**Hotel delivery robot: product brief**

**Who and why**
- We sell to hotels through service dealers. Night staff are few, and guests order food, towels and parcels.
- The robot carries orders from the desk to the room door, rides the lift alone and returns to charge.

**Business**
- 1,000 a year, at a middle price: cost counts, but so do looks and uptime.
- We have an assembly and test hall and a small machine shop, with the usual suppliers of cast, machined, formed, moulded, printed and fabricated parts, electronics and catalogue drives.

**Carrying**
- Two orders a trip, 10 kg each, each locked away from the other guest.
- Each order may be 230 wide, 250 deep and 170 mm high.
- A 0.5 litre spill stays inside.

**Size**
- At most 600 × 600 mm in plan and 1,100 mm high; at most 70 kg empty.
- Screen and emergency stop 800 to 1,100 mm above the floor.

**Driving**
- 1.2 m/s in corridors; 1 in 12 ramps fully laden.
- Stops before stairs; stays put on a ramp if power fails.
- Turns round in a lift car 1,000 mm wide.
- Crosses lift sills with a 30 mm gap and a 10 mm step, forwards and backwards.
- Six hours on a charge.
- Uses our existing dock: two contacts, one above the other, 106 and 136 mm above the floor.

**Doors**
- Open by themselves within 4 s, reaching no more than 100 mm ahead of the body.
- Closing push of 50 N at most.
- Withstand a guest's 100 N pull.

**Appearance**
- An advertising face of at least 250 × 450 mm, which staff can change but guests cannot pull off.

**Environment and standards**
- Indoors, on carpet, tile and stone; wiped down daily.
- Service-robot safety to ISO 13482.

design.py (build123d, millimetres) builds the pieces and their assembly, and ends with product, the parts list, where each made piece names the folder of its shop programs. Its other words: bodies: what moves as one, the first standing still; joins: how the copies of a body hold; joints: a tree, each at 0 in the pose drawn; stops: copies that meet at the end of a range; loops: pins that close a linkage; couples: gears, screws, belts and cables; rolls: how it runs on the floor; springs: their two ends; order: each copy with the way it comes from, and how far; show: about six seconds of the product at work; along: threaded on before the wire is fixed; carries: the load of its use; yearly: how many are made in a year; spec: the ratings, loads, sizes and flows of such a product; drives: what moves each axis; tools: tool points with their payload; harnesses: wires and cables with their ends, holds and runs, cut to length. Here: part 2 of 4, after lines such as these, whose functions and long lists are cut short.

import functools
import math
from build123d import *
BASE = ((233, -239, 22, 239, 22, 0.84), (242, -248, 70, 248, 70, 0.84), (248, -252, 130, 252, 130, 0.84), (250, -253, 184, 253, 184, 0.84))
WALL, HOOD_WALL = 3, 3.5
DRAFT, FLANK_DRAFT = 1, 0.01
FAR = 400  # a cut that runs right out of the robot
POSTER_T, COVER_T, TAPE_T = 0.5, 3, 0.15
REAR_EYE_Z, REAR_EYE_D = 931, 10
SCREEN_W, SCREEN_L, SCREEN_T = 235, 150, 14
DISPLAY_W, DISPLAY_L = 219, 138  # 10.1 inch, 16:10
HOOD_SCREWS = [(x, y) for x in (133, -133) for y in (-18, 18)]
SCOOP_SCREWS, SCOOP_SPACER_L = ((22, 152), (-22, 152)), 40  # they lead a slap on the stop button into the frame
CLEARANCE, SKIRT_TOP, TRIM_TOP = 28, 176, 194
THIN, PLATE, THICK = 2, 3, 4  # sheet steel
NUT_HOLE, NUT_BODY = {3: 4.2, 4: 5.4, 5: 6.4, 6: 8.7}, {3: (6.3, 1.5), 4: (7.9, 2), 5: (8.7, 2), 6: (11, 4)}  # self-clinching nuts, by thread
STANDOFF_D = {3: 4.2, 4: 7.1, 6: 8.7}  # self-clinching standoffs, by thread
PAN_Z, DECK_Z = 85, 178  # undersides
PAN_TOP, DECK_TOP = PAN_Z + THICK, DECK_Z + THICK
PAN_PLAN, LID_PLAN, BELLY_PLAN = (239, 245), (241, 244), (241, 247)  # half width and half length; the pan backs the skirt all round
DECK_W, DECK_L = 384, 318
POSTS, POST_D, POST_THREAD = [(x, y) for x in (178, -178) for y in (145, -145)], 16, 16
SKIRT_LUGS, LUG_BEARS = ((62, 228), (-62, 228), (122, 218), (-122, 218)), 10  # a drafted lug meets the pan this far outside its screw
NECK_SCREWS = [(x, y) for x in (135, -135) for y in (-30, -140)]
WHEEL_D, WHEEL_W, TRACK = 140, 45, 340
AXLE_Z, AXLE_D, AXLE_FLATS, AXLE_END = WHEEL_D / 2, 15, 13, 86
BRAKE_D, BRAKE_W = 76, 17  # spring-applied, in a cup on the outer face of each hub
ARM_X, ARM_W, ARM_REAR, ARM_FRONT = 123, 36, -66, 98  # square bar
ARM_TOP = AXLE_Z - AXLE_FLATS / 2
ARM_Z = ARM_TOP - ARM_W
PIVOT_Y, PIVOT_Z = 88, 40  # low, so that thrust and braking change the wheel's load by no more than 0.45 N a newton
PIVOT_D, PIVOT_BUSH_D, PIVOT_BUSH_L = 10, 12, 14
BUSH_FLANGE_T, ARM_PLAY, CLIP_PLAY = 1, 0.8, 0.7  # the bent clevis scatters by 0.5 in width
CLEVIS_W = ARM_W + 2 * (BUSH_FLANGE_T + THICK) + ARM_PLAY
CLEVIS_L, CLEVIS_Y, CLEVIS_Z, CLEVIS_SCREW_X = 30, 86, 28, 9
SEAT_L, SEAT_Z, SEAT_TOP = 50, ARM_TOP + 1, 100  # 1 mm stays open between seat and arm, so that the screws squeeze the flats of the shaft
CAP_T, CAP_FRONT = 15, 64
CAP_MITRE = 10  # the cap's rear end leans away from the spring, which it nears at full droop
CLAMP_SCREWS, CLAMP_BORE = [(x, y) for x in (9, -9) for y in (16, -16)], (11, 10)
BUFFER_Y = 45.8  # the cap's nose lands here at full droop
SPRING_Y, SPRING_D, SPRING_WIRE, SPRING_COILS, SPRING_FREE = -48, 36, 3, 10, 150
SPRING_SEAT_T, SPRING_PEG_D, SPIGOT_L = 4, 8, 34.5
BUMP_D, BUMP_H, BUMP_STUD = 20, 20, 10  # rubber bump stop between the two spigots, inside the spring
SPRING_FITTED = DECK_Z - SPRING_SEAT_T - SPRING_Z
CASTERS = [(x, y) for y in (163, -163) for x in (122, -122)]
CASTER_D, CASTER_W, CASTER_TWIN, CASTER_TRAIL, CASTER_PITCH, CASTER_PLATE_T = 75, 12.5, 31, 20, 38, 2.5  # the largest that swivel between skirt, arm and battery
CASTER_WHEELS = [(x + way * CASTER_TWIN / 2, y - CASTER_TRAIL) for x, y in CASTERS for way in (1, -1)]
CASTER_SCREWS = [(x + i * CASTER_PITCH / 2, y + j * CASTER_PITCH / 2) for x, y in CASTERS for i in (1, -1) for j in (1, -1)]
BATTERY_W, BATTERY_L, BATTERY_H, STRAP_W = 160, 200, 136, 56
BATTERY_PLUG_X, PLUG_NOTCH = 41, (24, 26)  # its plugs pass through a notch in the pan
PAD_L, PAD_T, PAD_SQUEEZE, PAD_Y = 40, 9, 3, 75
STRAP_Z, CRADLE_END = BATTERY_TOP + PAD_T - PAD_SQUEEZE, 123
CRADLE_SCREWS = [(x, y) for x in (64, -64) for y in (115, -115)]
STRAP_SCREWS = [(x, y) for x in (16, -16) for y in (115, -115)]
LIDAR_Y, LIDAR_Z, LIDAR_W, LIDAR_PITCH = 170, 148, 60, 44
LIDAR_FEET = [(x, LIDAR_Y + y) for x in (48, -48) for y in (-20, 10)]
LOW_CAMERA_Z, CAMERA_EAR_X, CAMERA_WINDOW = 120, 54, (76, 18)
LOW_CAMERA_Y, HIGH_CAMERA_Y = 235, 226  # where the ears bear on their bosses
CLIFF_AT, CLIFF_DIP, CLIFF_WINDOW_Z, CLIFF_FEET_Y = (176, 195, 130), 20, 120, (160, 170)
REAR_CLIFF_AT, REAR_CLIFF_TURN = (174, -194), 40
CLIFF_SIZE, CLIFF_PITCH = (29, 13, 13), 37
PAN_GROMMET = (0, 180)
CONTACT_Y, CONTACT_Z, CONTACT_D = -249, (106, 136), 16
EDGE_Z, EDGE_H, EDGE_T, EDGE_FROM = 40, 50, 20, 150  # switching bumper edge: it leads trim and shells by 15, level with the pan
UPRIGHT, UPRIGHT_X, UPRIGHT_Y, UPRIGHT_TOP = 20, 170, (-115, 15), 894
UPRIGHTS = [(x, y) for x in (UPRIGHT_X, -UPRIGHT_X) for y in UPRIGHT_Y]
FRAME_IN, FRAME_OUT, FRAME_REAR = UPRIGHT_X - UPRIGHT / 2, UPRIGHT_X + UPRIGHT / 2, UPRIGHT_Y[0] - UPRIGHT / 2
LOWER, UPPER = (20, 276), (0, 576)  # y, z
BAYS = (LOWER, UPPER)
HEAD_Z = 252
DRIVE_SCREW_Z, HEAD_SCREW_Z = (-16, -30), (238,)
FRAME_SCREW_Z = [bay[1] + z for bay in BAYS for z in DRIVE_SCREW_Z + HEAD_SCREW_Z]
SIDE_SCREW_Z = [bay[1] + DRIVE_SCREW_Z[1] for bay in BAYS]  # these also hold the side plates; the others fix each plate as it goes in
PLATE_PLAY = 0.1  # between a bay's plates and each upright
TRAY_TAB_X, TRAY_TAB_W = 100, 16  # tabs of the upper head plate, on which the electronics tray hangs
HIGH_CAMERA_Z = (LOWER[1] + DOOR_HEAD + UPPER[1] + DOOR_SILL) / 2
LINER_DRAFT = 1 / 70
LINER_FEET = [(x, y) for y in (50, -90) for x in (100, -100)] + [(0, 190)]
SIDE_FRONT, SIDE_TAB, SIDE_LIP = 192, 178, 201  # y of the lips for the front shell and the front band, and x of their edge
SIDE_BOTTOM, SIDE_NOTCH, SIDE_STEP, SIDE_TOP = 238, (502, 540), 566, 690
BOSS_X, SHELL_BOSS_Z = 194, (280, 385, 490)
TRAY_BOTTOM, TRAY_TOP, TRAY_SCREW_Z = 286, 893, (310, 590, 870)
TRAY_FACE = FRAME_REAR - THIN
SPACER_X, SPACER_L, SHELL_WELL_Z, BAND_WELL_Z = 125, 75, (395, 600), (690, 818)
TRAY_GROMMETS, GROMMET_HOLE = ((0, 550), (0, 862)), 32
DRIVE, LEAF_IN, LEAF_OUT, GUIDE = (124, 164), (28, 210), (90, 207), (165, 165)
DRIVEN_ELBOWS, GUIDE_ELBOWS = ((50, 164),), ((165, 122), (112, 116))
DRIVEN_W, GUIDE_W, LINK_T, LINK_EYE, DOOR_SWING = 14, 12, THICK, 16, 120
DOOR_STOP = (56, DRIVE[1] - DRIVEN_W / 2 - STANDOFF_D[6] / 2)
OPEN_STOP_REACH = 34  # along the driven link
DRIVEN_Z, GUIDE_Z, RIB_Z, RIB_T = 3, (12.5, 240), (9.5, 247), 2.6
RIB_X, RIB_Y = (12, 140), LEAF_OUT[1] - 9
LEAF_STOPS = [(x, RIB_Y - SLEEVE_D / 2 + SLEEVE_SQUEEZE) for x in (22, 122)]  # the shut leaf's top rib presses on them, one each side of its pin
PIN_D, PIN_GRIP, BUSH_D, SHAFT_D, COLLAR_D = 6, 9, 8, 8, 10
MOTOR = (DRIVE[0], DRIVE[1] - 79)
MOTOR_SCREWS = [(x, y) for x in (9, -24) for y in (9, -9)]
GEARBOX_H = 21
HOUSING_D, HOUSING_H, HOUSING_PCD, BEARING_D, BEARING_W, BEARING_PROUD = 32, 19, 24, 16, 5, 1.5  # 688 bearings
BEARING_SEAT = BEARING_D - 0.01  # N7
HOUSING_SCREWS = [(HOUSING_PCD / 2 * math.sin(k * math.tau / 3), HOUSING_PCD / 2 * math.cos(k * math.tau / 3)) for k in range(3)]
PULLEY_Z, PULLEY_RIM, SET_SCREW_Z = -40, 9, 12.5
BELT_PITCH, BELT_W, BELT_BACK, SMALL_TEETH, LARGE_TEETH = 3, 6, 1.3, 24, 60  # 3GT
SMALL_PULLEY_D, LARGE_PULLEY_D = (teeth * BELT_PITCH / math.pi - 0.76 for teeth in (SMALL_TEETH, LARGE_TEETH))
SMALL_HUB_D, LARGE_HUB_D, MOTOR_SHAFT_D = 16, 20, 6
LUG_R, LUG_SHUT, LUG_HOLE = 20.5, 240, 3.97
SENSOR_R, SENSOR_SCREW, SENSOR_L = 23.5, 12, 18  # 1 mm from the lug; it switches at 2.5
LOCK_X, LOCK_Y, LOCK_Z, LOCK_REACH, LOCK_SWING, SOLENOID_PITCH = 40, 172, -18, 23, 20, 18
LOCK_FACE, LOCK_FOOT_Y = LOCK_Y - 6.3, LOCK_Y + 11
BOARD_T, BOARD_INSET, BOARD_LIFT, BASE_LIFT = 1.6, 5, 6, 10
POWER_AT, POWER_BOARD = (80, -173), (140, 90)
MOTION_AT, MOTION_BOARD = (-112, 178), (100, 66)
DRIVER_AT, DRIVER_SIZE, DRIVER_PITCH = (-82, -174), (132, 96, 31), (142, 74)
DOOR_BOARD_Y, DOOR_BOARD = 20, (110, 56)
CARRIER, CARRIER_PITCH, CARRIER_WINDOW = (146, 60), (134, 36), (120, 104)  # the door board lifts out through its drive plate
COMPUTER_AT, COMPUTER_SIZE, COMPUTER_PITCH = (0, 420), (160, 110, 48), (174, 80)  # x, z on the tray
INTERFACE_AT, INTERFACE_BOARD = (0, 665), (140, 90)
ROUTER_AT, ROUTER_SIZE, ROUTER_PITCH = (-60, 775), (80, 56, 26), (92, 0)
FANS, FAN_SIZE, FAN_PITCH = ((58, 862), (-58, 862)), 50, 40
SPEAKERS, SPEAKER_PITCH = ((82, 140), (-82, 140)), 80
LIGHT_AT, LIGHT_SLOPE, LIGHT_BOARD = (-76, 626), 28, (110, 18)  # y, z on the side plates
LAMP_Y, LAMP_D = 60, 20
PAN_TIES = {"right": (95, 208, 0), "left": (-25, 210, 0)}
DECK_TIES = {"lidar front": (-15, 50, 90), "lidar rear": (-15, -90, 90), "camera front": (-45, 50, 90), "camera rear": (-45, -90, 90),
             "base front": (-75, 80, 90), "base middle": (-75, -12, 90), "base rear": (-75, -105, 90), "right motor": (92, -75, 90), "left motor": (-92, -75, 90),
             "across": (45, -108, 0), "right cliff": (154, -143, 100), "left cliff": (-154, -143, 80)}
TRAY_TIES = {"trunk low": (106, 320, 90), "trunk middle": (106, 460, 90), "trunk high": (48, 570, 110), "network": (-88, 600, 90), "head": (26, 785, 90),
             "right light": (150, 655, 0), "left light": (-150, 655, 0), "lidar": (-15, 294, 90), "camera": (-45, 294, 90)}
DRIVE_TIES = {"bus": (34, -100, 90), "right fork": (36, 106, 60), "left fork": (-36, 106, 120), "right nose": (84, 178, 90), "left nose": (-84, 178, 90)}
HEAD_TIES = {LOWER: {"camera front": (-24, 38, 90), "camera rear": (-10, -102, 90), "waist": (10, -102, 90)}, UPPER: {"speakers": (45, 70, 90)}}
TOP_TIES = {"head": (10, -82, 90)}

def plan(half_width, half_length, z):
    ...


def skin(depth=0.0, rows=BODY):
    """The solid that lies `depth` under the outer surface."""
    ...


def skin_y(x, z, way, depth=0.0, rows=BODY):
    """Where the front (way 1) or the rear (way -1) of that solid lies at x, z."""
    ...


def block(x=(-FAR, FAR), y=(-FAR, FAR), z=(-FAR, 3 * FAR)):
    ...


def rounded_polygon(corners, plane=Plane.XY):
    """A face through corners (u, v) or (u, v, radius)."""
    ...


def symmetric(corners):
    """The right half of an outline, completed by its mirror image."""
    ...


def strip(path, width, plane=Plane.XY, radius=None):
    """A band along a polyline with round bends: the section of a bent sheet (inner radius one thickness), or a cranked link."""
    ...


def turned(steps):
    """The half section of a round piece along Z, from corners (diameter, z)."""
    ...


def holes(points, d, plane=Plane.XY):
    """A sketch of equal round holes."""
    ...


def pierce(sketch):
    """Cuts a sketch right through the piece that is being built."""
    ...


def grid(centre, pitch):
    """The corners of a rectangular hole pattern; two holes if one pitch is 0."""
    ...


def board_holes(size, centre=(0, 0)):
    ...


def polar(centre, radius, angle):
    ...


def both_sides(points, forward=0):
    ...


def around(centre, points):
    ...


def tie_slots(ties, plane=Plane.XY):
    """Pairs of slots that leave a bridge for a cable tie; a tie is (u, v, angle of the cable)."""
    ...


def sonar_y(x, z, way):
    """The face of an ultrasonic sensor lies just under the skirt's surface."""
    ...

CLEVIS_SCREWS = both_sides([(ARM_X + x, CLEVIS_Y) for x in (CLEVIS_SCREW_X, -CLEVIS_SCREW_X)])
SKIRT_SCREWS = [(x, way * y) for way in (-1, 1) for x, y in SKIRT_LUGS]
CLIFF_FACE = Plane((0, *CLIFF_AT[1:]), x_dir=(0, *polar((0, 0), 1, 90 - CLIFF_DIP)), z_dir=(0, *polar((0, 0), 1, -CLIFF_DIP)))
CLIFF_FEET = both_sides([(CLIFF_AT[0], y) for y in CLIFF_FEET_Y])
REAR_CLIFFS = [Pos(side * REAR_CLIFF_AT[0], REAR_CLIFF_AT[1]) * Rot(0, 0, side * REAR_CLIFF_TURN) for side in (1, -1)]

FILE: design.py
REAR_CLIFF_SCREWS = both_sides([polar(REAR_CLIFF_AT, way * CLIFF_PITCH / 2, REAR_CLIFF_TURN) for way in (1, -1)])
SPRINGS = both_sides([(ARM_X, SPRING_Y)])
BASE_STANDOFFS = board_holes(POWER_BOARD, POWER_AT) + board_holes(MOTION_BOARD, MOTION_AT) + grid(DRIVER_AT, DRIVER_PITCH)


def make_chassis_pan():
    with BuildPart() as pan:
        extrude(plan(*PAN_PLAN, 0), THICK, dir=(0, 0, 1))
        x0, y0, x1, x2, x3 = BATTERY_W / 2 + 1, BATTERY_L / 2 + 4, TRACK / 2 - 26, TRACK / 2 + 27, TRACK / 2 + 29 + BRAKE_W
        pierce(rounded_polygon(symmetric([(x0, -y0, 1), (x0, -78, 6), (x2, -78, 6), (x2, -50, 6), (x3, -50, 6), (x3, 52, 6), (x2, 52, 6), (x2, 79, 6), (x1 + 2, 79, 4),
                                          (x1, 35, 6), (x0, 35, 6), (x0, y0, 1)])))
        with BuildSketch():
            with Locations((BATTERY_PLUG_X, -y0)):
                RectangleRounded(PLUG_NOTCH[0], 2 * PLUG_NOTCH[1], 6)
            with Locations(*REAR_CLIFFS):
                RectangleRounded(CLIFF_SIZE[0] + 0.6, CLIFF_SIZE[1] + 0.6, 1)
        extrude(amount=THICK, mode=Mode.SUBTRACT)
        pierce(tie_slots(PAN_TIES))
        for points, d in ((CASTER_SCREWS + CLEVIS_SCREWS, NUT_HOLE[6]), (POSTS, 6.6), (CRADLE_SCREWS, NUT_HOLE[5]), (BASE_STANDOFFS, STANDOFF_D[3]),
                          (SKIRT_SCREWS + LIDAR_FEET + STRAP_SCREWS, 4), (CLIFF_FEET + REAR_CLIFF_SCREWS, 3), ([PAN_GROMMET], GROMMET_HOLE)):
            pierce(holes(points, d))
    return pan.part


def make_deck():
    with BuildPart() as deck:
        x, y = DECK_W / 2, DECK_L / 2
        extrude(rounded_polygon(symmetric([(116, -122, 10), (116, -y, 6), (x, -y, 10), (x, y, 10), (150, y, 6), (130, 112, 10)])), THICK)
        for points, d in ((POSTS, 6.6), (UPRIGHTS, 5.5), (SPRINGS, SPRING_PEG_D), (NECK_SCREWS, 4)):
            pierce(holes(points, d))
        pierce(tie_slots(DECK_TIES))
    return deck.part


def make_post():
    with BuildPart() as post:
        Cylinder(POST_D / 2, DECK_Z - PAN_TOP, align=(Align.CENTER, Align.CENTER, Align.MIN))
        chamfer(post.edges().filter_by(GeomType.CIRCLE), 0.5)
        with Locations(*post.faces().filter_by(Axis.Z)):
            CounterBoreHole(5 / 2, 6 / 2, POST_THREAD, POST_THREAD + 4)
    return post.part


def make_battery_cradle():
    """It hangs under the pan, and comes down with the battery when four screws are out; the leads are long enough to be unplugged below."""
    y, z = BATTERY_L / 2 + 2, PAN_Z - THIN / 2
    with BuildPart() as cradle:
        extrude(strip(symmetric([(y, CLEARANCE + THIN / 2), (y, z), (CRADLE_END, z)][::-1]), THIN, Plane.YZ), BATTERY_W / 2, both=True)
        pierce(holes(CRADLE_SCREWS + STRAP_SCREWS, 5.5))
    return cradle.part


def make_battery_strap():
    y, z = BATTERY_L / 2 + 2, PAN_TOP + THIN / 2
    with BuildPart() as strap:
        extrude(strip(symmetric([(CRADLE_END, z), (y, z), (y, STRAP_Z + THIN / 2)]), THIN, Plane.YZ), STRAP_W / 2, both=True)
        pierce(holes(STRAP_SCREWS, 5.5))
    return strap.part


PAD_OUTLINE = symmetric([(STRAP_W / 2 - 3, way * PAD_L / 2, 4) for way in (-1, 1)])


def make_battery_pad():
    """Foam, which the strap squeezes by a third."""
    with BuildPart() as pad:
        extrude(rounded_polygon(PAD_OUTLINE), PAD_T)
    return pad.part


def channel(width, floor, top, t=PLATE):
    """The section of a U of that outer width, from the outside of its floor to the edge of its legs."""
    x, z = (width - t) / 2, floor + math.copysign(t / 2, top - floor)
    return strip([(x, top), (x, z), (-x, z), (-x, top)], t, Plane.XZ)


def make_suspension_arm():
    with BuildPart() as arm:
        add(block((-ARM_W / 2, ARM_W / 2), (ARM_REAR, ARM_FRONT), (ARM_Z, ARM_TOP)))
        pierce(holes([(PIVOT_Y, PIVOT_Z)], PIVOT_BUSH_D, Plane.YZ))
        with Locations(Plane((0, 0, ARM_Z), x_dir=(1, 0, 0), z_dir=(0, 0, -1))), Locations(*CLAMP_SCREWS):
            CounterBoreHole(6.6 / 2, CLAMP_BORE[0] / 2, CLAMP_BORE[1])
        pierce(holes([(0, SPRING_Y)], SPRING_PEG_D))
    return arm.part


def make_clevis():
    """It hangs under the pan."""
    with BuildPart() as clevis:
        extrude(channel(CLEVIS_W, PAN_Z, CLEVIS_Z, THICK), CLEVIS_L / 2, both=True)
        pierce(holes([(PIVOT_Y - CLEVIS_Y, PIVOT_Z)], PIVOT_D, Plane.YZ))
        pierce(holes(both_sides([(CLEVIS_SCREW_X, 0)]), 6.6))
    return clevis.part


def headed_pin(d, grip, groove_d, groove_w, head_d, head_t, tip):
    """A pin for an E-clip; its head bears at z = 0."""
    end = grip + groove_w + tip
    with BuildPart() as pin:
        revolve(turned([(0, -head_t), (head_d, -head_t), (head_d, 0), (d, 0), (d, grip), (groove_d, grip), (groove_d, grip + groove_w),
                        (d, grip + groove_w), (d, end - 0.5), (d - 1, end), (0, end)]), Axis.Z)
    return pin.part


def make_pivot_pin():
    return headed_pin(PIVOT_D - 0.05, CLEVIS_W + CLIP_PLAY, 8, 1.05, 15, 2.5, 2.25)  # DIN 6799 groove


def make_shaft_seat():
    with BuildPart() as seat:
        Box(ARM_W, SEAT_L, SEAT_TOP - SEAT_Z, align=(Align.CENTER, Align.CENTER, Align.MIN))
        Box(ARM_W, AXLE_D + 0.1, 2 * (AXLE_Z + AXLE_FLATS / 2 - SEAT_Z), mode=Mode.SUBTRACT)
        pierce(holes(CLAMP_SCREWS, 6.6))
    return seat.part


def make_shaft_cap():
    """The clamp screws draw it down on the seat; its nose reaches over the pan, and ends the arm's droop."""
    rear, lean = -SEAT_L / 2, CAP_T * math.tan(math.radians(CAP_MITRE))
    with BuildPart() as cap:
        with BuildSketch(Plane.YZ):
            Polygon((rear, 0), (CAP_FRONT, 0), (CAP_FRONT, CAP_T), (rear + lean, CAP_T), align=None)
        extrude(amount=ARM_W / 2, both=True)
        pierce(holes(CLAMP_SCREWS, 6))
    return cap.part


def make_spring_seat():
    """Its spigot guides the spring; the upper one carries the bump stop."""
    spigot, top = SPRING_D - 2 * SPRING_WIRE - 1, SPRING_SEAT_T + SPIGOT_L
    with BuildPart() as seat:
        revolve(turned([(0, -3.8), (SPRING_PEG_D - 0.8, -3.8), (SPRING_PEG_D + 0.08, -3.3), (SPRING_PEG_D + 0.08, 0), (SPRING_D - 2, 0), (SPRING_D, 1), (SPRING_D, SPRING_SEAT_T),
                        (spigot, SPRING_SEAT_T), (spigot, SPRING_SEAT_T + 4), (BUMP_D + 2, SPRING_SEAT_T + 10), (BUMP_D + 2, top - 1), (BUMP_D, top), (0, top)]), Axis.Z)
        with Locations((0, 0, top)):
            CounterBoreHole(5 / 2, 6 / 2, BUMP_STUD + 2, BUMP_STUD + 6)
    return seat.part


def ring(d, bore, height, z=0.0):
    with BuildPart() as part:
        revolve(turned([(bore, z), (d, z), (d, z + height), (bore, z + height)]), Axis.Z)
    return part.part


def make_suspension_spring():  # drawn as the tube that its coils fill
    return ring(SPRING_D, SPRING_D - 2 * SPRING_WIRE, SPRING_FITTED)


def make_lidar_bracket():
    with BuildPart() as bracket:
        path = symmetric([(56, PAN_TOP + THIN / 2), (36, PAN_TOP + THIN / 2), (36, LIDAR_Z - THIN / 2)])
        extrude(strip(path, THIN, Plane.XZ.offset(-LIDAR_Y)), LIDAR_W / 2 - 2, both=True)
        pierce(holes(LIDAR_FEET, 4.5))
        pierce(holes(grid((0, LIDAR_Y), (LIDAR_PITCH, LIDAR_PITCH)), 3.4))
    return bracket.part


def make_cliff_bracket():
    middle, z = CLIFF_FACE.offset(-THIN / 2), PAN_TOP + THIN / 2
    top, knee = (middle.origin + middle.x_dir * reach for reach in (CLIFF_PITCH / 2 + 6, (z - middle.origin.Z) / middle.x_dir.Z))
    with BuildPart() as bracket:
        extrude(strip([(CLIFF_FEET_Y[0] - 5, z), (knee.Y, z), (top.Y, top.Z)], THIN, Plane.YZ), 9, both=True)
        pierce(holes([(0, y) for y in CLIFF_FEET_Y], 3.4))
        for points, d in ((grid((0, 0), (CLIFF_PITCH, 0)), 3), ([(0, 0)], 11)):
            extrude(holes(points, d, CLIFF_FACE), -THIN, mode=Mode.SUBTRACT)
    return bracket.part


def make_charging_contact():
    with BuildPart() as contact:
        revolve(turned([(0, -5), (CONTACT_D - 2, -5), (CONTACT_D, -4), (CONTACT_D, 0), (5, 0), (5, 14.4), (3.8, 15), (0, 15)]), Axis.Z)
    return contact.part


# ================================================================ Upper frame
SLOT_CORNERS = [(10, -10), (10, -3.1), (8.2, -3.1), (8.2, -5.5), (7.2, -5.5), (4, -2.3), (4, 2.3), (7.2, 5.5), (8.2, 5.5), (8.2, 3.1), (10, 3.1)]  # 20 series, slot 6
UPRIGHT_OUTLINE = [(x * c - y * s, x * s + y * c) for c, s in ((1, 0), (0, 1), (-1, 0), (0, -1)) for x, y in SLOT_CORNERS]
UPRIGHT_BORE, UPRIGHT_THREAD = 4.2, 16


def make_upright():
    with BuildPart() as upright:
        extrude(rounded_polygon(UPRIGHT_OUTLINE), UPRIGHT_TOP - DECK_TOP)
        with Locations(*upright.faces().filter_by(Axis.Z)):
            CounterBoreHole(UPRIGHT_BORE / 2, 5 / 2, UPRIGHT_THREAD)
        pierce(holes([(0, z - DECK_TOP) for z in FRAME_SCREW_Z], 5.2, Plane.YZ))
    return upright.part


def door_sensor_at(angle, radius=SENSOR_R):
    return polar(DRIVE, radius, angle)


SENSOR_ANGLES = (LUG_SHUT, LUG_SHUT - DOOR_SWING)
SENSOR_SCREWS = [door_sensor_at(angle, SENSOR_R + SENSOR_SCREW) for angle in SENSOR_ANGLES]
LOCK_SCREWS = grid((LOCK_X, LOCK_FOOT_Y), (SOLENOID_PITCH, 0))
CARRIER_SCREWS = grid((0, DOOR_BOARD_Y), CARRIER_PITCH)
OPEN_STOP = polar(polar(DRIVE, OPEN_STOP_REACH, 180 - DOOR_SWING), (DRIVEN_W + STANDOFF_D[6]) / 2, 90 - DOOR_SWING)


def drive_plate(bay):
    """A bay's floor plate, under which its two door drives hang."""
    rear, flange_end = FRAME_REAR + 1 - bay[0], 118
    with BuildPart() as plate:
        extrude(Pos(0, rear) * channel(2 * (FRAME_IN - PLATE_PLAY), 0, -38), flange_end - rear, dir=(0, 1, 0))
        nose = symmetric([(150, flange_end), (150, 150, 4), (175, 150, 6), (175, 186, 6), (138, 206, 10), (104, 206, 4), (96, 199, 4)])
        extrude(rounded_polygon(nose), -PLATE)
        pierce(holes([(y - bay[0], z) for y in UPRIGHT_Y for z in DRIVE_SCREW_Z], NUT_HOLE[5], Plane.YZ))
        for points, d in (([DRIVE], BEARING_D + 0.2), ([GUIDE], BUSH_D), ([DOOR_STOP, OPEN_STOP], STANDOFF_D[6]), (around(DRIVE, HOUSING_SCREWS), 3.4), (SENSOR_SCREWS + LOCK_SCREWS, 3)):
            pierce(holes(both_sides(points), d))
        pierce(holes(LINER_FEET, STANDOFF_D[4]))
        pierce(tie_slots(DRIVE_TIES))
        pierce(holes(CARRIER_SCREWS, 3))
        with BuildSketch():
            with Locations((0, DOOR_BOARD_Y)):
                RectangleRounded(*CARRIER_WINDOW, 6)
            with Locations(*both_sides(around(MOTOR, MOTOR_SCREWS))):  # slots to tension the belt
                SlotOverall(11.4, 3.4, rotation=90)
            with Locations(*both_sides([(LOCK_X + LOCK_REACH + 3.5, LOCK_Y + PLATE / 2)])):
                RectangleRounded(16, PLATE + 1, 1)
        extrude(amount=-PLATE, mode=Mode.SUBTRACT)
    return plate.part


def make_lower_drive_plate():
    return drive_plate(LOWER)


def make_upper_drive_plate():
    return drive_plate(UPPER)


def make_board_carrier():
    with BuildPart() as carrier:
        with BuildSketch():
            RectangleRounded(*CARRIER, 5)
            RectangleRounded(DOOR_BOARD[0] - 26, DOOR_BOARD[1] - 20, 8, mode=Mode.SUBTRACT)
        extrude(amount=THIN)
        pierce(holes(board_holes(DOOR_BOARD), STANDOFF_D[3]))
        pierce(holes(grid((0, 0), CARRIER_PITCH), 3.4))
    return carrier.part


SPEAKER_SCREWS = [hole for at in SPEAKERS for hole in grid(at, (SPEAKER_PITCH, 0))]


def head_plate(bay):
    """The plate over a bay, which carries the guide shafts' upper bushes, the leaves' stops and the bay's lamp."""
    rear, flange_end = FRAME_REAR + 1 - bay[0], 95
    with BuildPart() as plate:
        extrude(Pos(0, rear) * channel(2 * (FRAME_IN - PLATE_PLAY), HEAD_Z + PLATE, HEAD_Z - 24), flange_end - rear, dir=(0, 1, 0))
        nose = symmetric([(150, flange_end), (150, 146, 4), (174, 154, 6), (174, 170, 6), (148, 183, 10), (128, RIB_Y + 3, 6)])
        extrude(rounded_polygon(nose, Plane.XY.offset(HEAD_Z)), PLATE)
        pierce(rounded_polygon(symmetric([(120, -90, 15), (120, 25, 15)])))
        pierce(holes([(y - bay[0], z) for y in UPRIGHT_Y for z in HEAD_SCREW_Z], NUT_HOLE[5], Plane.YZ))
        pierce(holes(both_sides([GUIDE]), BUSH_D))
        pierce(holes(both_sides(LEAF_STOPS), STANDOFF_D[4]))
        pierce(holes([(0, LAMP_Y)], LAMP_D + 0.3))
        pierce(tie_slots(HEAD_TIES[bay]))
        if bay == UPPER:
            pierce(holes(SPEAKER_SCREWS, 3))
            pierce(holes(SCOOP_SCREWS, 4))
            with BuildSketch(Plane.XY.offset(HEAD_Z)):
                with Locations(*both_sides([(TRAY_TAB_X, rear)])):
                    RectangleRounded(TRAY_TAB_W, 18, 3)
            extrude(amount=PLATE)
    return plate.part


def make_lower_head_plate():
    return head_plate(LOWER)


def make_upper_head_plate():
    return head_plate(UPPER)


LIGHT_SCREWS = [polar(LIGHT_AT, x, -LIGHT_SLOPE) for x, _ in board_holes(LIGHT_BOARD)]


def side_plate(side):
    """Braces the uprights, and carries the front shell and a side light."""
    x = FRAME_OUT + THIN / 2
    with BuildPart() as plate:
        for y, bottom, top in ((SIDE_FRONT - THIN / 2, SIDE_BOTTOM, SIDE_NOTCH[0]), (SIDE_TAB - THIN / 2, SIDE_NOTCH[1], SIDE_STEP)):
            extrude(strip([(x, FRAME_REAR), (x, y), (SIDE_LIP, y)], THIN, Plane.XY.offset(bottom)), top - bottom)
        add(block((FRAME_OUT, FRAME_OUT + THIN), (FRAME_REAR, SIDE_TAB - 10), SIDE_NOTCH))
        extrude(rounded_polygon([(FRAME_REAR, SIDE_STEP), (45, SIDE_STEP), (-100, SIDE_TOP, 10), (FRAME_REAR - 8, SIDE_TOP, 6), (FRAME_REAR - 8, SIDE_STEP + 30)], Plane.YZ.offset(FRAME_OUT)), THIN)
        pierce(rounded_polygon([(-90, 295, 15), (125, 295, 15), (125, 485, 15), (-90, 485, 15)], Plane.YZ))
        pierce(holes([(y, z) for y in UPRIGHT_Y for z in SIDE_SCREW_Z], 5.5, Plane.YZ))
        pierce(holes([(y, z) for y in UPRIGHT_Y for z in FRAME_SCREW_Z if z not in SIDE_SCREW_Z], 10.5, Plane.YZ))  # the other screws' heads locate it
        pierce(holes(LIGHT_SCREWS, STANDOFF_D[3], Plane.YZ))
        pierce(holes([(BOSS_X, z) for z in (*SHELL_BOSS_Z, HIGH_CAMERA_Z)], 4.8, Plane.XZ))
        if side < 0:
            mirror(about=Plane.YZ, mode=Mode.REPLACE)
    return plate.part


def make_right_side_plate():
    return side_plate(1)


def make_left_side_plate():
    return side_plate(-1)


TRAY_SCREWS = both_sides([(UPRIGHT_X, z) for z in TRAY_SCREW_Z])
TRAY_SPACERS = [(x, z) for z in SHELL_WELL_Z + BAND_WELL_Z for x in (SPACER_X, -SPACER_X)]
COMPUTER_SCREWS, ROUTER_SCREWS = grid(COMPUTER_AT, COMPUTER_PITCH), grid(ROUTER_AT, ROUTER_PITCH)
FAN_SCREWS = [hole for at in FANS for hole in grid(at, (FAN_PITCH, FAN_PITCH))[::3]]


def make_electronics_tray():
    """Flat, with x across and y upward."""
    with BuildPart() as tray:
        extrude(rounded_polygon(symmetric([(FRAME_OUT - 2, TRAY_BOTTOM, 6), (FRAME_OUT - 2, TRAY_TOP, 12)])), THIN)
        for points, d in ((TRAY_SCREWS, 4.5), (TRAY_SPACERS + COMPUTER_SCREWS, NUT_HOLE[4]), (board_holes(INTERFACE_BOARD, INTERFACE_AT), STANDOFF_D[3]),
                          (ROUTER_SCREWS + FAN_SCREWS, NUT_HOLE[3]), (TRAY_GROMMETS, GROMMET_HOLE), (FANS, FAN_SIZE - 3)):
            pierce(holes(points, d))
        pierce(tie_slots(TRAY_TIES))
        with BuildSketch():
            with Locations(*both_sides([(TRAY_TAB_X, UPPER[1] + HEAD_Z + PLATE / 2)])):
                Rectangle(TRAY_TAB_W + 0.5, PLATE + 0.4)
        extrude(amount=THIN, mode=Mode.SUBTRACT)
    return tray.part


def make_top_plate():
    with BuildPart() as plate:
        extrude(rounded_polygon(symmetric([(FRAME_OUT - 1, FRAME_REAR, 8), (FRAME_OUT - 1, 28, 8)])), PLATE)
        pierce(rounded_polygon(symmetric([(110, -72, 12), (110, 2, 12)])))
        pierce(holes(UPRIGHTS, 5.5))
        pierce(holes(HOOD_SCREWS, NUT_HOLE[4]))
        pierce(tie_slots(TOP_TIES))
    return plate.part


# ================================================================ Door drives
def link(path, width):
    with BuildPart() as part:
        with BuildSketch():
            add(strip(path, width, radius=8))
            with Locations(path[0], path[-1]):
                Circle(LINK_EYE / 2)
                Circle(BUSH_D / 2, mode=Mode.SUBTRACT)
        extrude(amount=LINK_T / 2, both=True)
    return part.part


def make_driven_link():
    return link([DRIVE, *DRIVEN_ELBOWS, LEAF_IN], DRIVEN_W)


def make_guide_link():
    return link([GUIDE, *GUIDE_ELBOWS, LEAF_OUT], GUIDE_W)


SHAFT_FLAT, SHAFT_FLAT_L = 0.5, 6


def make_door_shaft():
    top, collar, journal = DRIVEN_Z + LINK_T, BEARING_PROUD - PLATE, SHAFT_D - 0.02
    with BuildPart() as shaft:
        revolve(turned([(0, PULLEY_Z), (journal - 1, PULLEY_Z), (journal, PULLEY_Z + 0.5), (journal, collar), (COLLAR_D, collar), (COLLAR_D, DRIVEN_Z),
                        (BUSH_D - 0.05, DRIVEN_Z), (BUSH_D - 0.05, top - 0.5), (BUSH_D - 1.05, top), (0, top)]), Axis.Z)
        with Locations((0, SHAFT_D / 2, PULLEY_Z + SET_SCREW_Z)):
            Box(SHAFT_D, 2 * SHAFT_FLAT, SHAFT_FLAT_L, mode=Mode.SUBTRACT)
    return shaft.part


def make_guide_shaft():
    journal, seat, foot, head = PIN_D - 0.05, BUSH_D - 0.05, -PLATE - 1, HEAD_Z + PLATE
    with BuildPart() as shaft:
        revolve(turned([(0, foot), (journal - 1, foot), (journal, foot + 0.5), (journal, 1), (seat, 1), (seat, GUIDE_Z[0] + LINK_T), (COLLAR_D, GUIDE_Z[0] + LINK_T),
                        (COLLAR_D, GUIDE_Z[1]), (seat, GUIDE_Z[1]), (seat, HEAD_Z - 1.3), (journal, HEAD_Z - 1.3), (journal, head - 0.5), (journal - 1, head), (0, head)]), Axis.Z)
    return shaft.part


def make_leaf_pin():
    return headed_pin(PIN_D - 0.05, PIN_GRIP, 5, 0.75, 10, 1.5, 1.25)  # DIN 6799 groove


HOUSING_THREAD = 8


def make_bearing_housing():
    with BuildPart() as housing:
        half = [(BEARING_D - 2, BEARING_W), (BEARING_SEAT, BEARING_W), (BEARING_SEAT, 0.3), (BEARING_SEAT + 0.6, 0), (HOUSING_D, 0)]
        seat = HOUSING_H - BEARING_W + BEARING_PROUD
        revolve(turned([*half, (HOUSING_D, HOUSING_H), (BEARING_SEAT + 0.6, HOUSING_H), (BEARING_SEAT, HOUSING_H - 0.3), (BEARING_SEAT, seat), (BEARING_D - 2, seat)]), Axis.Z)
        with Locations(*[(x, y, HOUSING_H) for x, y in HOUSING_SCREWS]):
            CounterBoreHole(2.5 / 2, 3 / 2, HOUSING_THREAD, HOUSING_THREAD + 2)
    return housing.part


def make_lock_bracket():
    """The rest goes into its outer hole; with the slot in the drive plate it keeps a pull on the leaf off the solenoid's shaft."""
    with BuildPart() as bracket:
        y, z = LOCK_FACE + THIN / 2, -PLATE - THIN / 2
        extrude(strip([(LOCK_FOOT_Y + 6, z), (y, z), (y, LOCK_Z - 12)], THIN, Plane.YZ), LOCK_REACH + 7, both=True)
        add([block(x=(side * 15, side * FAR), z=(LOCK_Z + 8, 0)) for side in (1, -1)], mode=Mode.SUBTRACT)  # room for the lever's nose
        pierce(holes(both_sides([(LOCK_REACH, LOCK_Z)]), STANDOFF_D[3], Plane.XZ))
        pierce(holes([(0, LOCK_Z)], 7, Plane.XZ))
        pierce(holes(grid((0, LOCK_Z), (SOLENOID_PITCH, 0)), 3.4, Plane.XZ))
        pierce(holes(grid((0, LOCK_FOOT_Y), (SOLENOID_PITCH, 0)), 3.8))  # with play, to set the lever in the middle of its slot
    return bracket.part


def d_section(d, flat):
    with BuildSketch() as sketch:
        Circle(d / 2)
        with Locations((0, d / 2)):
            Rectangle(d, 2 * flat, mode=Mode.SUBTRACT)
    return sketch.sketch


def make_lock_lever():
    """Its nose stands up through the drive plate, in front of the driven link."""
    with BuildPart() as lever:
        nose = DRIVEN_Z + LINK_T - LOCK_Z
        outline = [(-6, -6, 5), (LOCK_REACH + 3.5, -6, 5), (LOCK_REACH + 3.5, nose, 1), (LOCK_REACH - 3.5, nose, 1), (LOCK_REACH - 3.5, 6, 3), (-6, 6, 5)]
        extrude(rounded_polygon(outline), PLATE / 2, both=True)
        pierce(d_section(4.1, 0.5))
    return lever.part


# ================================================================ Boards
def board(size):
    with BuildPart() as part:
        with BuildSketch():
            RectangleRounded(*size, 2)
        extrude(amount=BOARD_T)
        pierce(holes(board_holes(size), 3.2))
    return part.part


def make_power_board():
    return board(POWER_BOARD)


def make_motion_board():
    return board(MOTION_BOARD)


def make_interface_board():
    return board(INTERFACE_BOARD)


def make_door_board():
    return board(DOOR_BOARD)


def make_light_board():
    return board(LIGHT_BOARD)


# ================================================================ Bought units
PLUG_MOUTHS = {"XT60": (16, 8.6), "XT30": (10.6, 5.6), "MR30": (12, 6), "RJ45": (14, 13.4), "USB-A": (16.4, 8.4), "USB-C": (12.4, 7), "SMA": (8.4, 8.4),
               **{f"JST PH {n}": (2 * n + 2.2, 5) for n in range(2, 9)}, **{f"JST XH {n}": (2.5 * n + 2.7, 6.1) for n in (2, 4)}}
MOUTH_DEPTH = 2  # only the mouth of a socket is drawn
# The sockets of a unit: kind, middle of the mouth, the way out, and the way its pins run
SOCKETS = {
    "Battery": {name: (kind, (BATTERY_PLUG_X, -BATTERY_L / 2, z), (0, -1, 0), (1, 0, 0)) for name, kind, z in (("power", "XT60", 100), ("gauge", "JST PH 4", 84))},
    "Servo driver": {name: (kind, (x, y, DRIVER_SIZE[2]), (0, 0, 1), (0, 1, 0) if kind == "XT60" else (1, 0, 0)) for name, kind, x, y in (
        ("power", "XT60", 50, -17), ("right phases", "MR30", 46, 26), ("right encoder", "JST PH 8", 46, 8),
        ("left phases", "MR30", -30, 26), ("left encoder", "JST PH 8", -30, 8), ("serial", "JST PH 3", -54, -20))},
    "Computer": {name: (kind, (x, way * COMPUTER_SIZE[1] / 2, 24), (0, way, 0), (1, 0, 0)) for name, kind, x, way in (
        ("power", "XT30", 55, -1), ("lidar", "RJ45", -15, -1), ("low camera", "USB-A", -45, -1),
        ("high camera", "USB-A", 0, 1), ("interface", "USB-A", -30, 1), ("router", "RJ45", -62, 1))},
    "Router": {"computer": ("RJ45", (-28, -ROUTER_SIZE[1] / 2, 14), (0, -1, 0), (1, 0, 0)), "power": ("JST XH 2", (ROUTER_SIZE[0] / 2, -16, 12), (1, 0, 0), (0, -1, 0)),
               "right aerial": ("SMA", (28, ROUTER_SIZE[1] / 2, 19), (0, 1, 0), (1, 0, 0)), "left aerial": ("SMA", (-33, ROUTER_SIZE[1] / 2, 19), (0, 1, 0), (1, 0, 0))},
    "Depth camera": {"data": ("USB-C", (0, 0, 16), (0, 0, 1), (1, 0, 0))},
    "Touchscreen": {name: (kind, (x, y, -WALL - SCREEN_T), (0, 0, -1), (1, 0, 0)) for name, kind, x, y in (
        ("data", "JST XH 4", -50, -35), ("camera", "JST PH 5", 40, -66), ("speakers", "JST PH 4", 70, -20))},
    "Cliff sensor": {"signal": ("JST PH 3", (0, 0, 0), (0, 0, -1), (1, 0, 0))},
    "Docking receiver": {"data": ("JST PH 3", (0, 0, 6), (0, 0, 1), (1, 0, 0))},
    "Bumper edge": {"signal": ("JST PH 2", (0, round(skin_y(0, EDGE_Z + EDGE_H / 2, 1, 0.5, BASE), 1), EDGE_Z + EDGE_H / 2), (0, -1, 0), (1, 0, 0))},
}


def cut_sockets(unit):
    for kind, at, out, row in SOCKETS.get(unit, {}).values():
        with Locations(Plane(at, x_dir=row, z_dir=out)):
            Box(*PLUG_MOUTHS[kind], MOUTH_DEPTH, align=(Align.CENTER, Align.CENTER, Align.MAX), mode=Mode.SUBTRACT)


def cased(size, pitch=None, hole=3.4, unit=None, radius=3):
    """A unit in a case that stands on z = 0, with a 2 mm mounting flange."""
    with BuildPart() as case:
        with BuildSketch():
            RectangleRounded(*size[:2], radius)
        extrude(amount=size[2])
        if pitch:
            with BuildSketch():
                RectangleRounded(pitch[0] + 2.4 * hole, pitch[1] + 3 * hole, 2)
            extrude(amount=THIN)
            pierce(holes(grid((0, 0), pitch), hole))
        cut_sockets(unit)
    return case.part


def make_battery():
    with BuildPart() as battery:
        Box(BATTERY_W, BATTERY_L, BATTERY_H, align=(Align.CENTER, Align.CENTER, Align.MIN))
        fillet(battery.edges(), 3)
        cut_sockets("Battery")
    return battery.part


def make_computer():
    with BuildPart() as computer:
        add(cased(COMPUTER_SIZE, COMPUTER_PITCH, 4.5, "Computer"))
        with Locations((0, 0, COMPUTER_SIZE[2])), GridLocations(10, 0, 15, 1):  # cooling fins
            Box(6, COMPUTER_SIZE[1], 20, mode=Mode.SUBTRACT)
    return computer.part


def make_hub_stator():
    """The fixed shaft, with flats for its clamp, and the wound stack on it; +Z is outboard."""
    with BuildPart() as stator:
        revolve(turned([(0, AXLE_END - TRACK / 2), (AXLE_D, AXLE_END - TRACK / 2), (AXLE_D, -11), (24, -11), (24, -3), (64, -3), (64, -13), (102, -13),
                        (102, 13), (64, 13), (64, 3), (24, 3), (24, 11), (AXLE_D, 11), (AXLE_D, WHEEL_W / 2 + BRAKE_W), (0, WHEEL_W / 2 + BRAKE_W)]), Axis.Z)
        with Locations(*[(0, way * AXLE_D / 2, ARM_X - TRACK / 2) for way in (1, -1)]):
            Box(AXLE_D, AXLE_D - AXLE_FLATS, ARM_W + 0.4, mode=Mode.SUBTRACT)
    return stator.part


def make_hub_rotor():
    half, bore = WHEEL_W / 2, AXLE_D + 0.1
    cup = [(BRAKE_D + 8, half), (BRAKE_D + 8, half + BRAKE_W + 3), (0, half + BRAKE_W + 3), (0, half + BRAKE_W + 1), (BRAKE_D + 2, half + BRAKE_W + 1), (BRAKE_D + 2, half)]
    with BuildPart() as rotor:
        revolve(turned([(bore, -half), (118, -half), (118, half), *cup, (bore, half), (bore, 11.1), (38, 11.1), (38, half - 4), (104, half - 4),
                        (104, 4 - half), (38, 4 - half), (38, -11.1), (bore, -11.1)]), Axis.Z)
    return rotor.part


def tread(d, bore, width, edge):
    with BuildPart() as wheel:
        add(ring(d, bore, width, -width / 2))
        fillet(wheel.edges().filter_by(GeomType.CIRCLE).group_by(SortBy.RADIUS)[-1], edge)
    return wheel.part


def make_caster_plate():
    z = PAN_Z - CASTER_PLATE_T
    with BuildPart() as plate:
        with BuildSketch(Plane.XY.offset(z)):
            RectangleRounded(52, 52, 5)
        extrude(amount=CASTER_PLATE_T)
        pierce(holes(grid((0, 0), (CASTER_PITCH, CASTER_PITCH)), 6.6))
        revolve(turned([(0, 54), (13, 54), (13, 56), (10, 56), (10, 79), (38, 79), (38, z), (0, z)]), Axis.Z)
    return plate.part


def make_caster_fork():
    """The body between the twin wheels, with their axle; the king pin turns in it."""
    inner, outer = (CASTER_TWIN - CASTER_W) / 2 - 0.2, (CASTER_TWIN + CASTER_W) / 2 + 0.2
    axle = [(-CASTER_TRAIL, CASTER_D / 2)]
    with BuildPart() as fork:
        add(ring(38, 0, 2.5, 76.5))
        body = [(10, 77), (-14, 77), (-CASTER_TRAIL - 11, CASTER_D / 2 - 9, 6), (-CASTER_TRAIL + 7, CASTER_D / 2 - 9, 6), (10, 50, 6)]
        extrude(rounded_polygon(body, Plane.YZ), inner, both=True)
        revolve(turned([(0, 53.5), (13.4, 53.5), (13.4, 56.1), (10.1, 56.1), (10.1, 79), (0, 79)]), Axis.Z, mode=Mode.SUBTRACT)
        extrude(holes(axle, 8, Plane.YZ), outer, both=True)
        for side in (1, -1):
            extrude(holes(axle, 13, Plane.YZ.offset(side * outer)), side * 1.5)
    return fork.part


def make_lidar():
    with BuildPart() as lidar:
        add(cased((LIDAR_W, LIDAR_W, 44), radius=6))
        revolve(turned([(0, 44), (53, 44), (48, 76), (44, 78), (0, 78)]), Axis.Z)
        extrude(holes(grid((0, 0), (LIDAR_PITCH, LIDAR_PITCH)), 3), 8, mode=Mode.SUBTRACT)
    return lidar.part


def make_depth_camera():
    """Its ears bear at z = 0, and it looks along -Z."""
    with BuildPart() as camera:
        add(cased((90, 25, 16), (2 * CAMERA_EAR_X, 0), 3.2, "Depth camera", 12))
        for size, depth in (((90, 25), 9), ([side - 1 for side in CAMERA_WINDOW], 15)):
            with BuildSketch():
                SlotOverall(*size)
            extrude(amount=-depth)
        extrude(holes([(-25, 0), (-6, 0), (25, 0)], 9, Plane.XY.offset(-15)), 0.6, mode=Mode.SUBTRACT)
    return camera.part


def make_rear_camera():
    with BuildPart() as camera:
        revolve(turned([(0, -20), (15, -20), (15, -8), (REAR_EYE_D - 0.1, -8), (REAR_EYE_D - 0.1, 0), (0, 0)]), Axis.Z)
    return camera.part


def make_bumper_edge():
    with BuildPart() as edge:
        add(skin(-EDGE_T, BASE) & block(y=(EDGE_FROM, FAR), z=(EDGE_Z, EDGE_Z + EDGE_H)))
        add(skin(-TAPE_T, BASE), mode=Mode.SUBTRACT)
        cut_sockets("Bumper edge")
    return edge.part


def make_touchscreen():
    with BuildPart() as screen:
        for size, top, depth in (((DISPLAY_W, DISPLAY_L, 2), 0, WALL), ((SCREEN_W, SCREEN_L, 6), -WALL, SCREEN_T)):
            with BuildSketch(Plane.XY.offset(top)):
                RectangleRounded(*size)
            extrude(amount=-depth)
        cut_sockets("Touchscreen")
    return screen.part


def make_door_motor():
    """A worm gearmotor that hangs under z = 0, with its output shaft pointing down."""
    with BuildPart() as motor:
        with BuildSketch(Plane((-8, 0, 0))):
            RectangleRounded(46, 32, 3)
        extrude(amount=-GEARBOX_H)
        extrude(holes([(0, -13)], 24.4, Plane.YZ.offset(-31)), -31)
        extrude(holes(MOTOR_SCREWS, 3), -8, mode=Mode.SUBTRACT)
        extrude(holes([(0, 0)], MOTOR_SHAFT_D + 0.1, Plane.XY.offset(-4)), -GEARBOX_H, mode=Mode.SUBTRACT)
    return motor.part

def flatted_shaft(d, start, flat_from, end):
    with BuildPart() as shaft:
        extrude(holes([(0, 0)], d, Plane.XY.offset(start)), flat_from - start)
        extrude(Pos(0, 0, flat_from) * d_section(d, 0.5), end - flat_from)
    return shaft.part


def pulley(teeth, d, hub_d, bore, screw_d, top):
    """A flanged timing pulley, with a set screw in its hub."""
    with BuildPart() as part:
        revolve(turned([(bore, 0), (d + 4, 0), (d + 4, 1), (d, 1), (d, PULLEY_RIM - 1), (d + 4, PULLEY_RIM - 1), (d + 4, PULLEY_RIM), (hub_d, PULLEY_RIM), *top]), Axis.Z)
        with BuildSketch(Plane.XY.offset(1)):
            with PolarLocations(d / 2 - 0.2, teeth):
                Circle(0.95)
        extrude(amount=PULLEY_RIM - 2, mode=Mode.SUBTRACT)
        extrude(holes([(0, SET_SCREW_Z)], screw_d, Plane.XZ), -hub_d, mode=Mode.SUBTRACT)
    return part.part


def make_small_pulley():
    return pulley(SMALL_TEETH, SMALL_PULLEY_D, SMALL_HUB_D, MOTOR_SHAFT_D, 3, [(SMALL_HUB_D, 15.5), (MOTOR_SHAFT_D, 15.5)])


def make_large_pulley():
    """Its nose bears on the inner ring; the lug goes into one of two holes, for a right or a left leaf."""
    top = -PLATE - HOUSING_H - PULLEY_Z
    with BuildPart() as part:
        add(pulley(LARGE_TEETH, LARGE_PULLEY_D, LARGE_HUB_D, SHAFT_D, 4, [(LARGE_HUB_D, top - 1), (COLLAR_D + 0.4, top - 1), (COLLAR_D + 0.4, top), (SHAFT_D, top)]))
        pierce(holes(both_sides([polar((0, 0), LUG_R, LUG_SHUT)]), LUG_HOLE))
    return part.part


def make_belt():  # only its back is drawn, without the teeth
    """About the large pulley at the origin and the small one behind it."""
    span, large, small = DRIVE[1] - MOTOR[1], LARGE_PULLEY_D / 2, SMALL_PULLEY_D / 2
    angle = math.degrees(math.asin((large - small) / span))
    with BuildPart() as belt:
        with BuildSketch():
            for grow, mode in ((BELT_BACK, Mode.ADD), (0, Mode.SUBTRACT)):
                with BuildLine():
                    front = CenterArc((0, 0), large + grow, -angle, 180 + 2 * angle)
                    rear = CenterArc((0, -span), small + grow, 180 + angle, 180 - 2 * angle)
                    Line(front @ 1, rear @ 0)
                    Line(rear @ 1, front @ 0)
                make_face(mode=mode)
        extrude(amount=BELT_W / 2, both=True)
    return belt.part


def make_door_sensor():
    """It senses at x = 0 and hangs under z = 0."""
    with BuildPart() as sensor:
        Box(SENSOR_L, 8, 7, align=(Align.MIN, Align.CENTER, Align.MAX))
        pierce(holes([(SENSOR_SCREW, 0)], 3.2))
    return sensor.part


def make_lock_solenoid():
    with BuildPart() as solenoid:
        revolve(turned([(0, -16), (25, -16), (25, 0), (4.1, 0), (4.1, -13), (0, -13)]), Axis.Z)
        extrude(holes(grid((0, 0), (SOLENOID_PITCH, 0)), 3), -6, mode=Mode.SUBTRACT)
    return solenoid.part


def make_fan():
    with BuildPart() as fan:
        add(cased((FAN_SIZE, FAN_SIZE, 10), radius=4))
        pierce(holes(grid((0, 0), (FAN_PITCH, FAN_PITCH)), 3.4))
        with BuildSketch():
            Circle(FAN_SIZE / 2 - 1.5)
            Circle(11, mode=Mode.SUBTRACT)
            with PolarLocations(16, 7):
                Rectangle(20, 5, rotation=25, mode=Mode.SUBTRACT)
        extrude(amount=10, mode=Mode.SUBTRACT)
    return fan.part


def revolved(*steps):
    with BuildPart() as part:
        revolve(turned(steps), Axis.Z)
    return part.part


def hexagon(flats, height, bore, depth=None, stud=0):
    """A nut, or with a stud a male-female spacer."""
    with BuildPart() as part:
        with BuildSketch():
            RegularPolygon(flats / 2, 6, major_radius=False)
        extrude(amount=height)
        extrude(holes([(0, 0)], bore, Plane.XY.offset(height)), -(depth or height), mode=Mode.SUBTRACT)
        if stud:
            extrude(holes([(0, 0)], bore), -stud)
    return part.part


def clinch_nut(size):
    """Its body stands on z = 0, and its shank lies in the sheet."""
    d, height = NUT_BODY[size]
    return revolved((size, -0.9), (NUT_HOLE[size], -0.9), (NUT_HOLE[size], 0), (d, 0), (d, height), (size, height))


def standoff(size, length):
    return ring(STANDOFF_D[size], size, length)


def make_slot_nut():
    """It bears under the slot's lips at z = 0, and is long along y; its sprung ball presses on the slot's floor, so that it stays where it is put."""
    with BuildPart() as nut:
        extrude(rounded_polygon(symmetric([(2.9, -3.2), (5.2, -0.9), (5.2, 0), (2.9, 0), (2.9, 1)]), Plane.XZ), 8, both=True)
        pierce(holes([(0, 0)], 4))
        with Locations((0, 5.2, -2.7)):
            Sphere(1.5)
    return nut.part


def e_clip(groove, outside, thickness):
    with BuildPart() as clip:
        add(ring(outside, groove, thickness))
        pierce(rounded_polygon([(0, -0.42 * groove), (outside, -0.42 * groove), (outside, 0.42 * groove), (0, 0.42 * groove)]))
    return clip.part


def bush(bore, d, flange_d, length):
    """Its flange stands on z = 0; it is made oversize, for a press fit in an H7 hole."""
    return revolved((bore + 0.02, -length), (d - 0.4, -length), (d + 0.05, 0.4 - length), (d + 0.05, 0), (flange_d, 0), (flange_d, BUSH_FLANGE_T), (bore + 0.02, BUSH_FLANGE_T))


def grommet(t):
    """A push-in grommet, with its tapered lip under z = 0."""
    d = GROMMET_HOLE
    return revolved((d - 7, -2), (d - 1, -2), (d + 3, 0), (d, 0), (d, t), (d + 5, t), (d + 5, t + 2), (d - 7, t + 2))


SCREW_HEADS = {"ISO7380": {3: (5.7, 1.65), 4: (7.6, 2.2), 5: (9.5, 2.75), 6: (10.5, 3.3)}, "ISO4762": {6: (10, 6)}, "TAPPING": {2.9: (5.5, 2.4), 4.2: (8, 3.5)}}


def screw(size):
    """A standard screw; its head bears at z = 0."""
    standard, numbers = size.split()
    d, length = map(float, numbers.lstrip("M").split("x"))
    head_d, head_h = SCREW_HEADS.get(standard, {}).get(d, (d, 0))
    crown = [(head_d, head_h)] if standard == "ISO4762" else [(head_d, 0.2 * head_h), (0.85 * head_d, 0.55 * head_h), (0.6 * head_d, head_h)]
    with BuildPart() as part:
        revolve(turned([(0, -length), (0.8 * d, -length), (d, 0.12 * d - length), (d, 0), *([(head_d, 0), *crown] if head_h else []), (0, head_h)]), Axis.Z)
        with BuildSketch(Plane.XY.offset(head_h)):
            RegularPolygon(0.33 * d, 6)
        extrude(amount=-0.35 * d, mode=Mode.SUBTRACT)
    return part.part


# ================================================================ Where the copies stand
SIDES = (1, -1)
UP, DOWN, FRONT, REAR = (0, 0, 1), (0, 0, -1), (0, 1, 0), (0, -1, 0)
HERE, FLIP = [Location()], Rot(0, 180, 0)
TRAY = Plane.XZ.offset(-TRAY_FACE).location
DOORS = [(bay, side) for bay in BAYS for side in SIDES]


def facing(at, way):
    """A place whose Z points that way; where that is level, its Y points up."""
    return Plane(at, x_dir=(-way[1], way[0], 0) if way[2] == 0 else (way[2], 0, 0), z_dir=way).location


def on(points, z, way=UP, frame=Location()):
    return [frame * facing((x, y, z), way) for x, y in points]


def on_tray(points, lift=0.0):
    return on(points, lift, UP, TRAY)


def in_bays(points, z, way=UP):
    return [at for bay in BAYS for at in on(points, z, way, Pos(0, *bay))]


def at_doors(points, z, way=UP):
    """The same places at each of the four leaves, mirrored for the left ones."""
    return [facing((side * x, y + bay[0], z + bay[1]), way) for bay, side in DOORS for x, y in points]


def handed(places, turn):
    """One place a leaf; the left ones are turned over."""
    return [at * turn if side < 0 else at for at, (_, side) in zip(places, DOORS)]


def outboard(x, y, z, way=1):
    return [facing((side * x, y, z), (side * way, 0, 0)) for side in SIDES]


def sonar_places(sonars, way):
    return [facing((x, sonar_y(x, z, way), z), (0, way, 0)) for x, z in sonars]


FLOOR_TILT = Rot(-math.degrees(math.atan(LINER_DRAFT)), 0, 0)
CAMERAS = [facing((0, LOW_CAMERA_Y, LOW_CAMERA_Z), REAR), facing((0, HIGH_CAMERA_Y, HIGH_CAMERA_Z), REAR)]
BASE_BOARD_Z, DOOR_BOARD_Z = PAN_TOP + BASE_LIFT, -THIN - BOARD_LIFT
CLIFF_SENSORS = [Pos(side * CLIFF_AT[0], 0) * CLIFF_FACE.location for side in SIDES] + [at * facing((0, 0, PAN_TOP + THIN), DOWN) for at in REAR_CLIFFS]
LUG_UNDERSIDE = PAN_Z - WALL + (LUG_BEARS - 4.5) * FLANK_DRAFT
BEARINGS = at_doors([DRIVE], BEARING_PROUD - PLATE - BEARING_W) + at_doors([DRIVE], -PLATE - HOUSING_H)
LEAF_PINS = at_doors([LEAF_IN], DRIVEN_Z) + at_doors([LEAF_OUT], GUIDE_Z[0] + LINK_T - PIN_GRIP + 0.1) + at_doors([LEAF_OUT], GUIDE_Z[1] + PIN_GRIP - 0.1, DOWN)
PLACES = {
    "Chassis pan": [Pos(0, 0, PAN_Z)],
    "Caster nut": on(CASTER_SCREWS, PAN_TOP),
    "Clevis nut": on(CLEVIS_SCREWS, PAN_TOP),
    "Cradle nut": on(CRADLE_SCREWS, PAN_TOP),
    "Base standoff": on(BASE_STANDOFFS, PAN_Z),
    "Pan grommet": on([PAN_GROMMET], PAN_Z),
    "Caster plate": on(CASTERS, 0),
    "Caster fork": on(CASTERS, 0),
    "Caster wheel": on(CASTER_WHEELS, CASTER_D / 2, (1, 0, 0)),
    "Caster screw": on(CASTER_SCREWS, PAN_Z - CASTER_PLATE_T, DOWN),
    "Cliff bracket": on(both_sides([(CLIFF_AT[0], 0)]), 0),
    "Cliff bracket screw": on(CLIFF_FEET, PAN_TOP + THIN),
    "Cliff sensor": CLIFF_SENSORS,
    "Cliff sensor screw": [at * facing((*hole, THIN * (way == UP)), way) for at, way in zip(CLIFF_SENSORS, (UP, UP, DOWN, DOWN)) for hole in grid((0, 0), (CLIFF_PITCH, 0))],
    "Buffer": on(both_sides([(ARM_X, BUFFER_Y)]), PAN_TOP, DOWN),
    "Clevis": on(both_sides([(ARM_X, CLEVIS_Y)]), 0),
    "Clevis screw": on(CLEVIS_SCREWS, PAN_Z - THICK, DOWN),
    "Suspension arm": on(both_sides([(ARM_X, 0)]), 0),
    "Pivot bush": outboard(ARM_X + ARM_W / 2, PIVOT_Y, PIVOT_Z) + outboard(ARM_X - ARM_W / 2, PIVOT_Y, PIVOT_Z, -1),
    "Pivot pin": outboard(ARM_X + CLEVIS_W / 2, PIVOT_Y, PIVOT_Z, -1),
    "Pivot clip": [at * Rot(0, 0, -90) for at in outboard(ARM_X - CLEVIS_W / 2 - CLIP_PLAY, PIVOT_Y, PIVOT_Z, -1)],
    "Shaft seat": on(both_sides([(ARM_X, 0)]), SEAT_Z),
    "Shaft cap": on(both_sides([(ARM_X, 0)]), SEAT_TOP),
    "Clamp screw": on(both_sides(around((ARM_X, 0), CLAMP_SCREWS)), ARM_Z + CLAMP_BORE[1], DOWN),
    "Hub stator": outboard(TRACK / 2, 0, AXLE_Z),
    "Hub rotor": outboard(TRACK / 2, 0, AXLE_Z),
    "Hub brake": outboard((TRACK + WHEEL_W) / 2 + 0.2, 0, AXLE_Z),
    "Tyre": outboard(TRACK / 2, 0, AXLE_Z),
    "Spring seat": on(SPRINGS, ARM_TOP) + on(SPRINGS, DECK_Z, DOWN),
    "Bump stop": on(SPRINGS, DECK_Z - SPRING_SEAT_T - SPIGOT_L, DOWN),
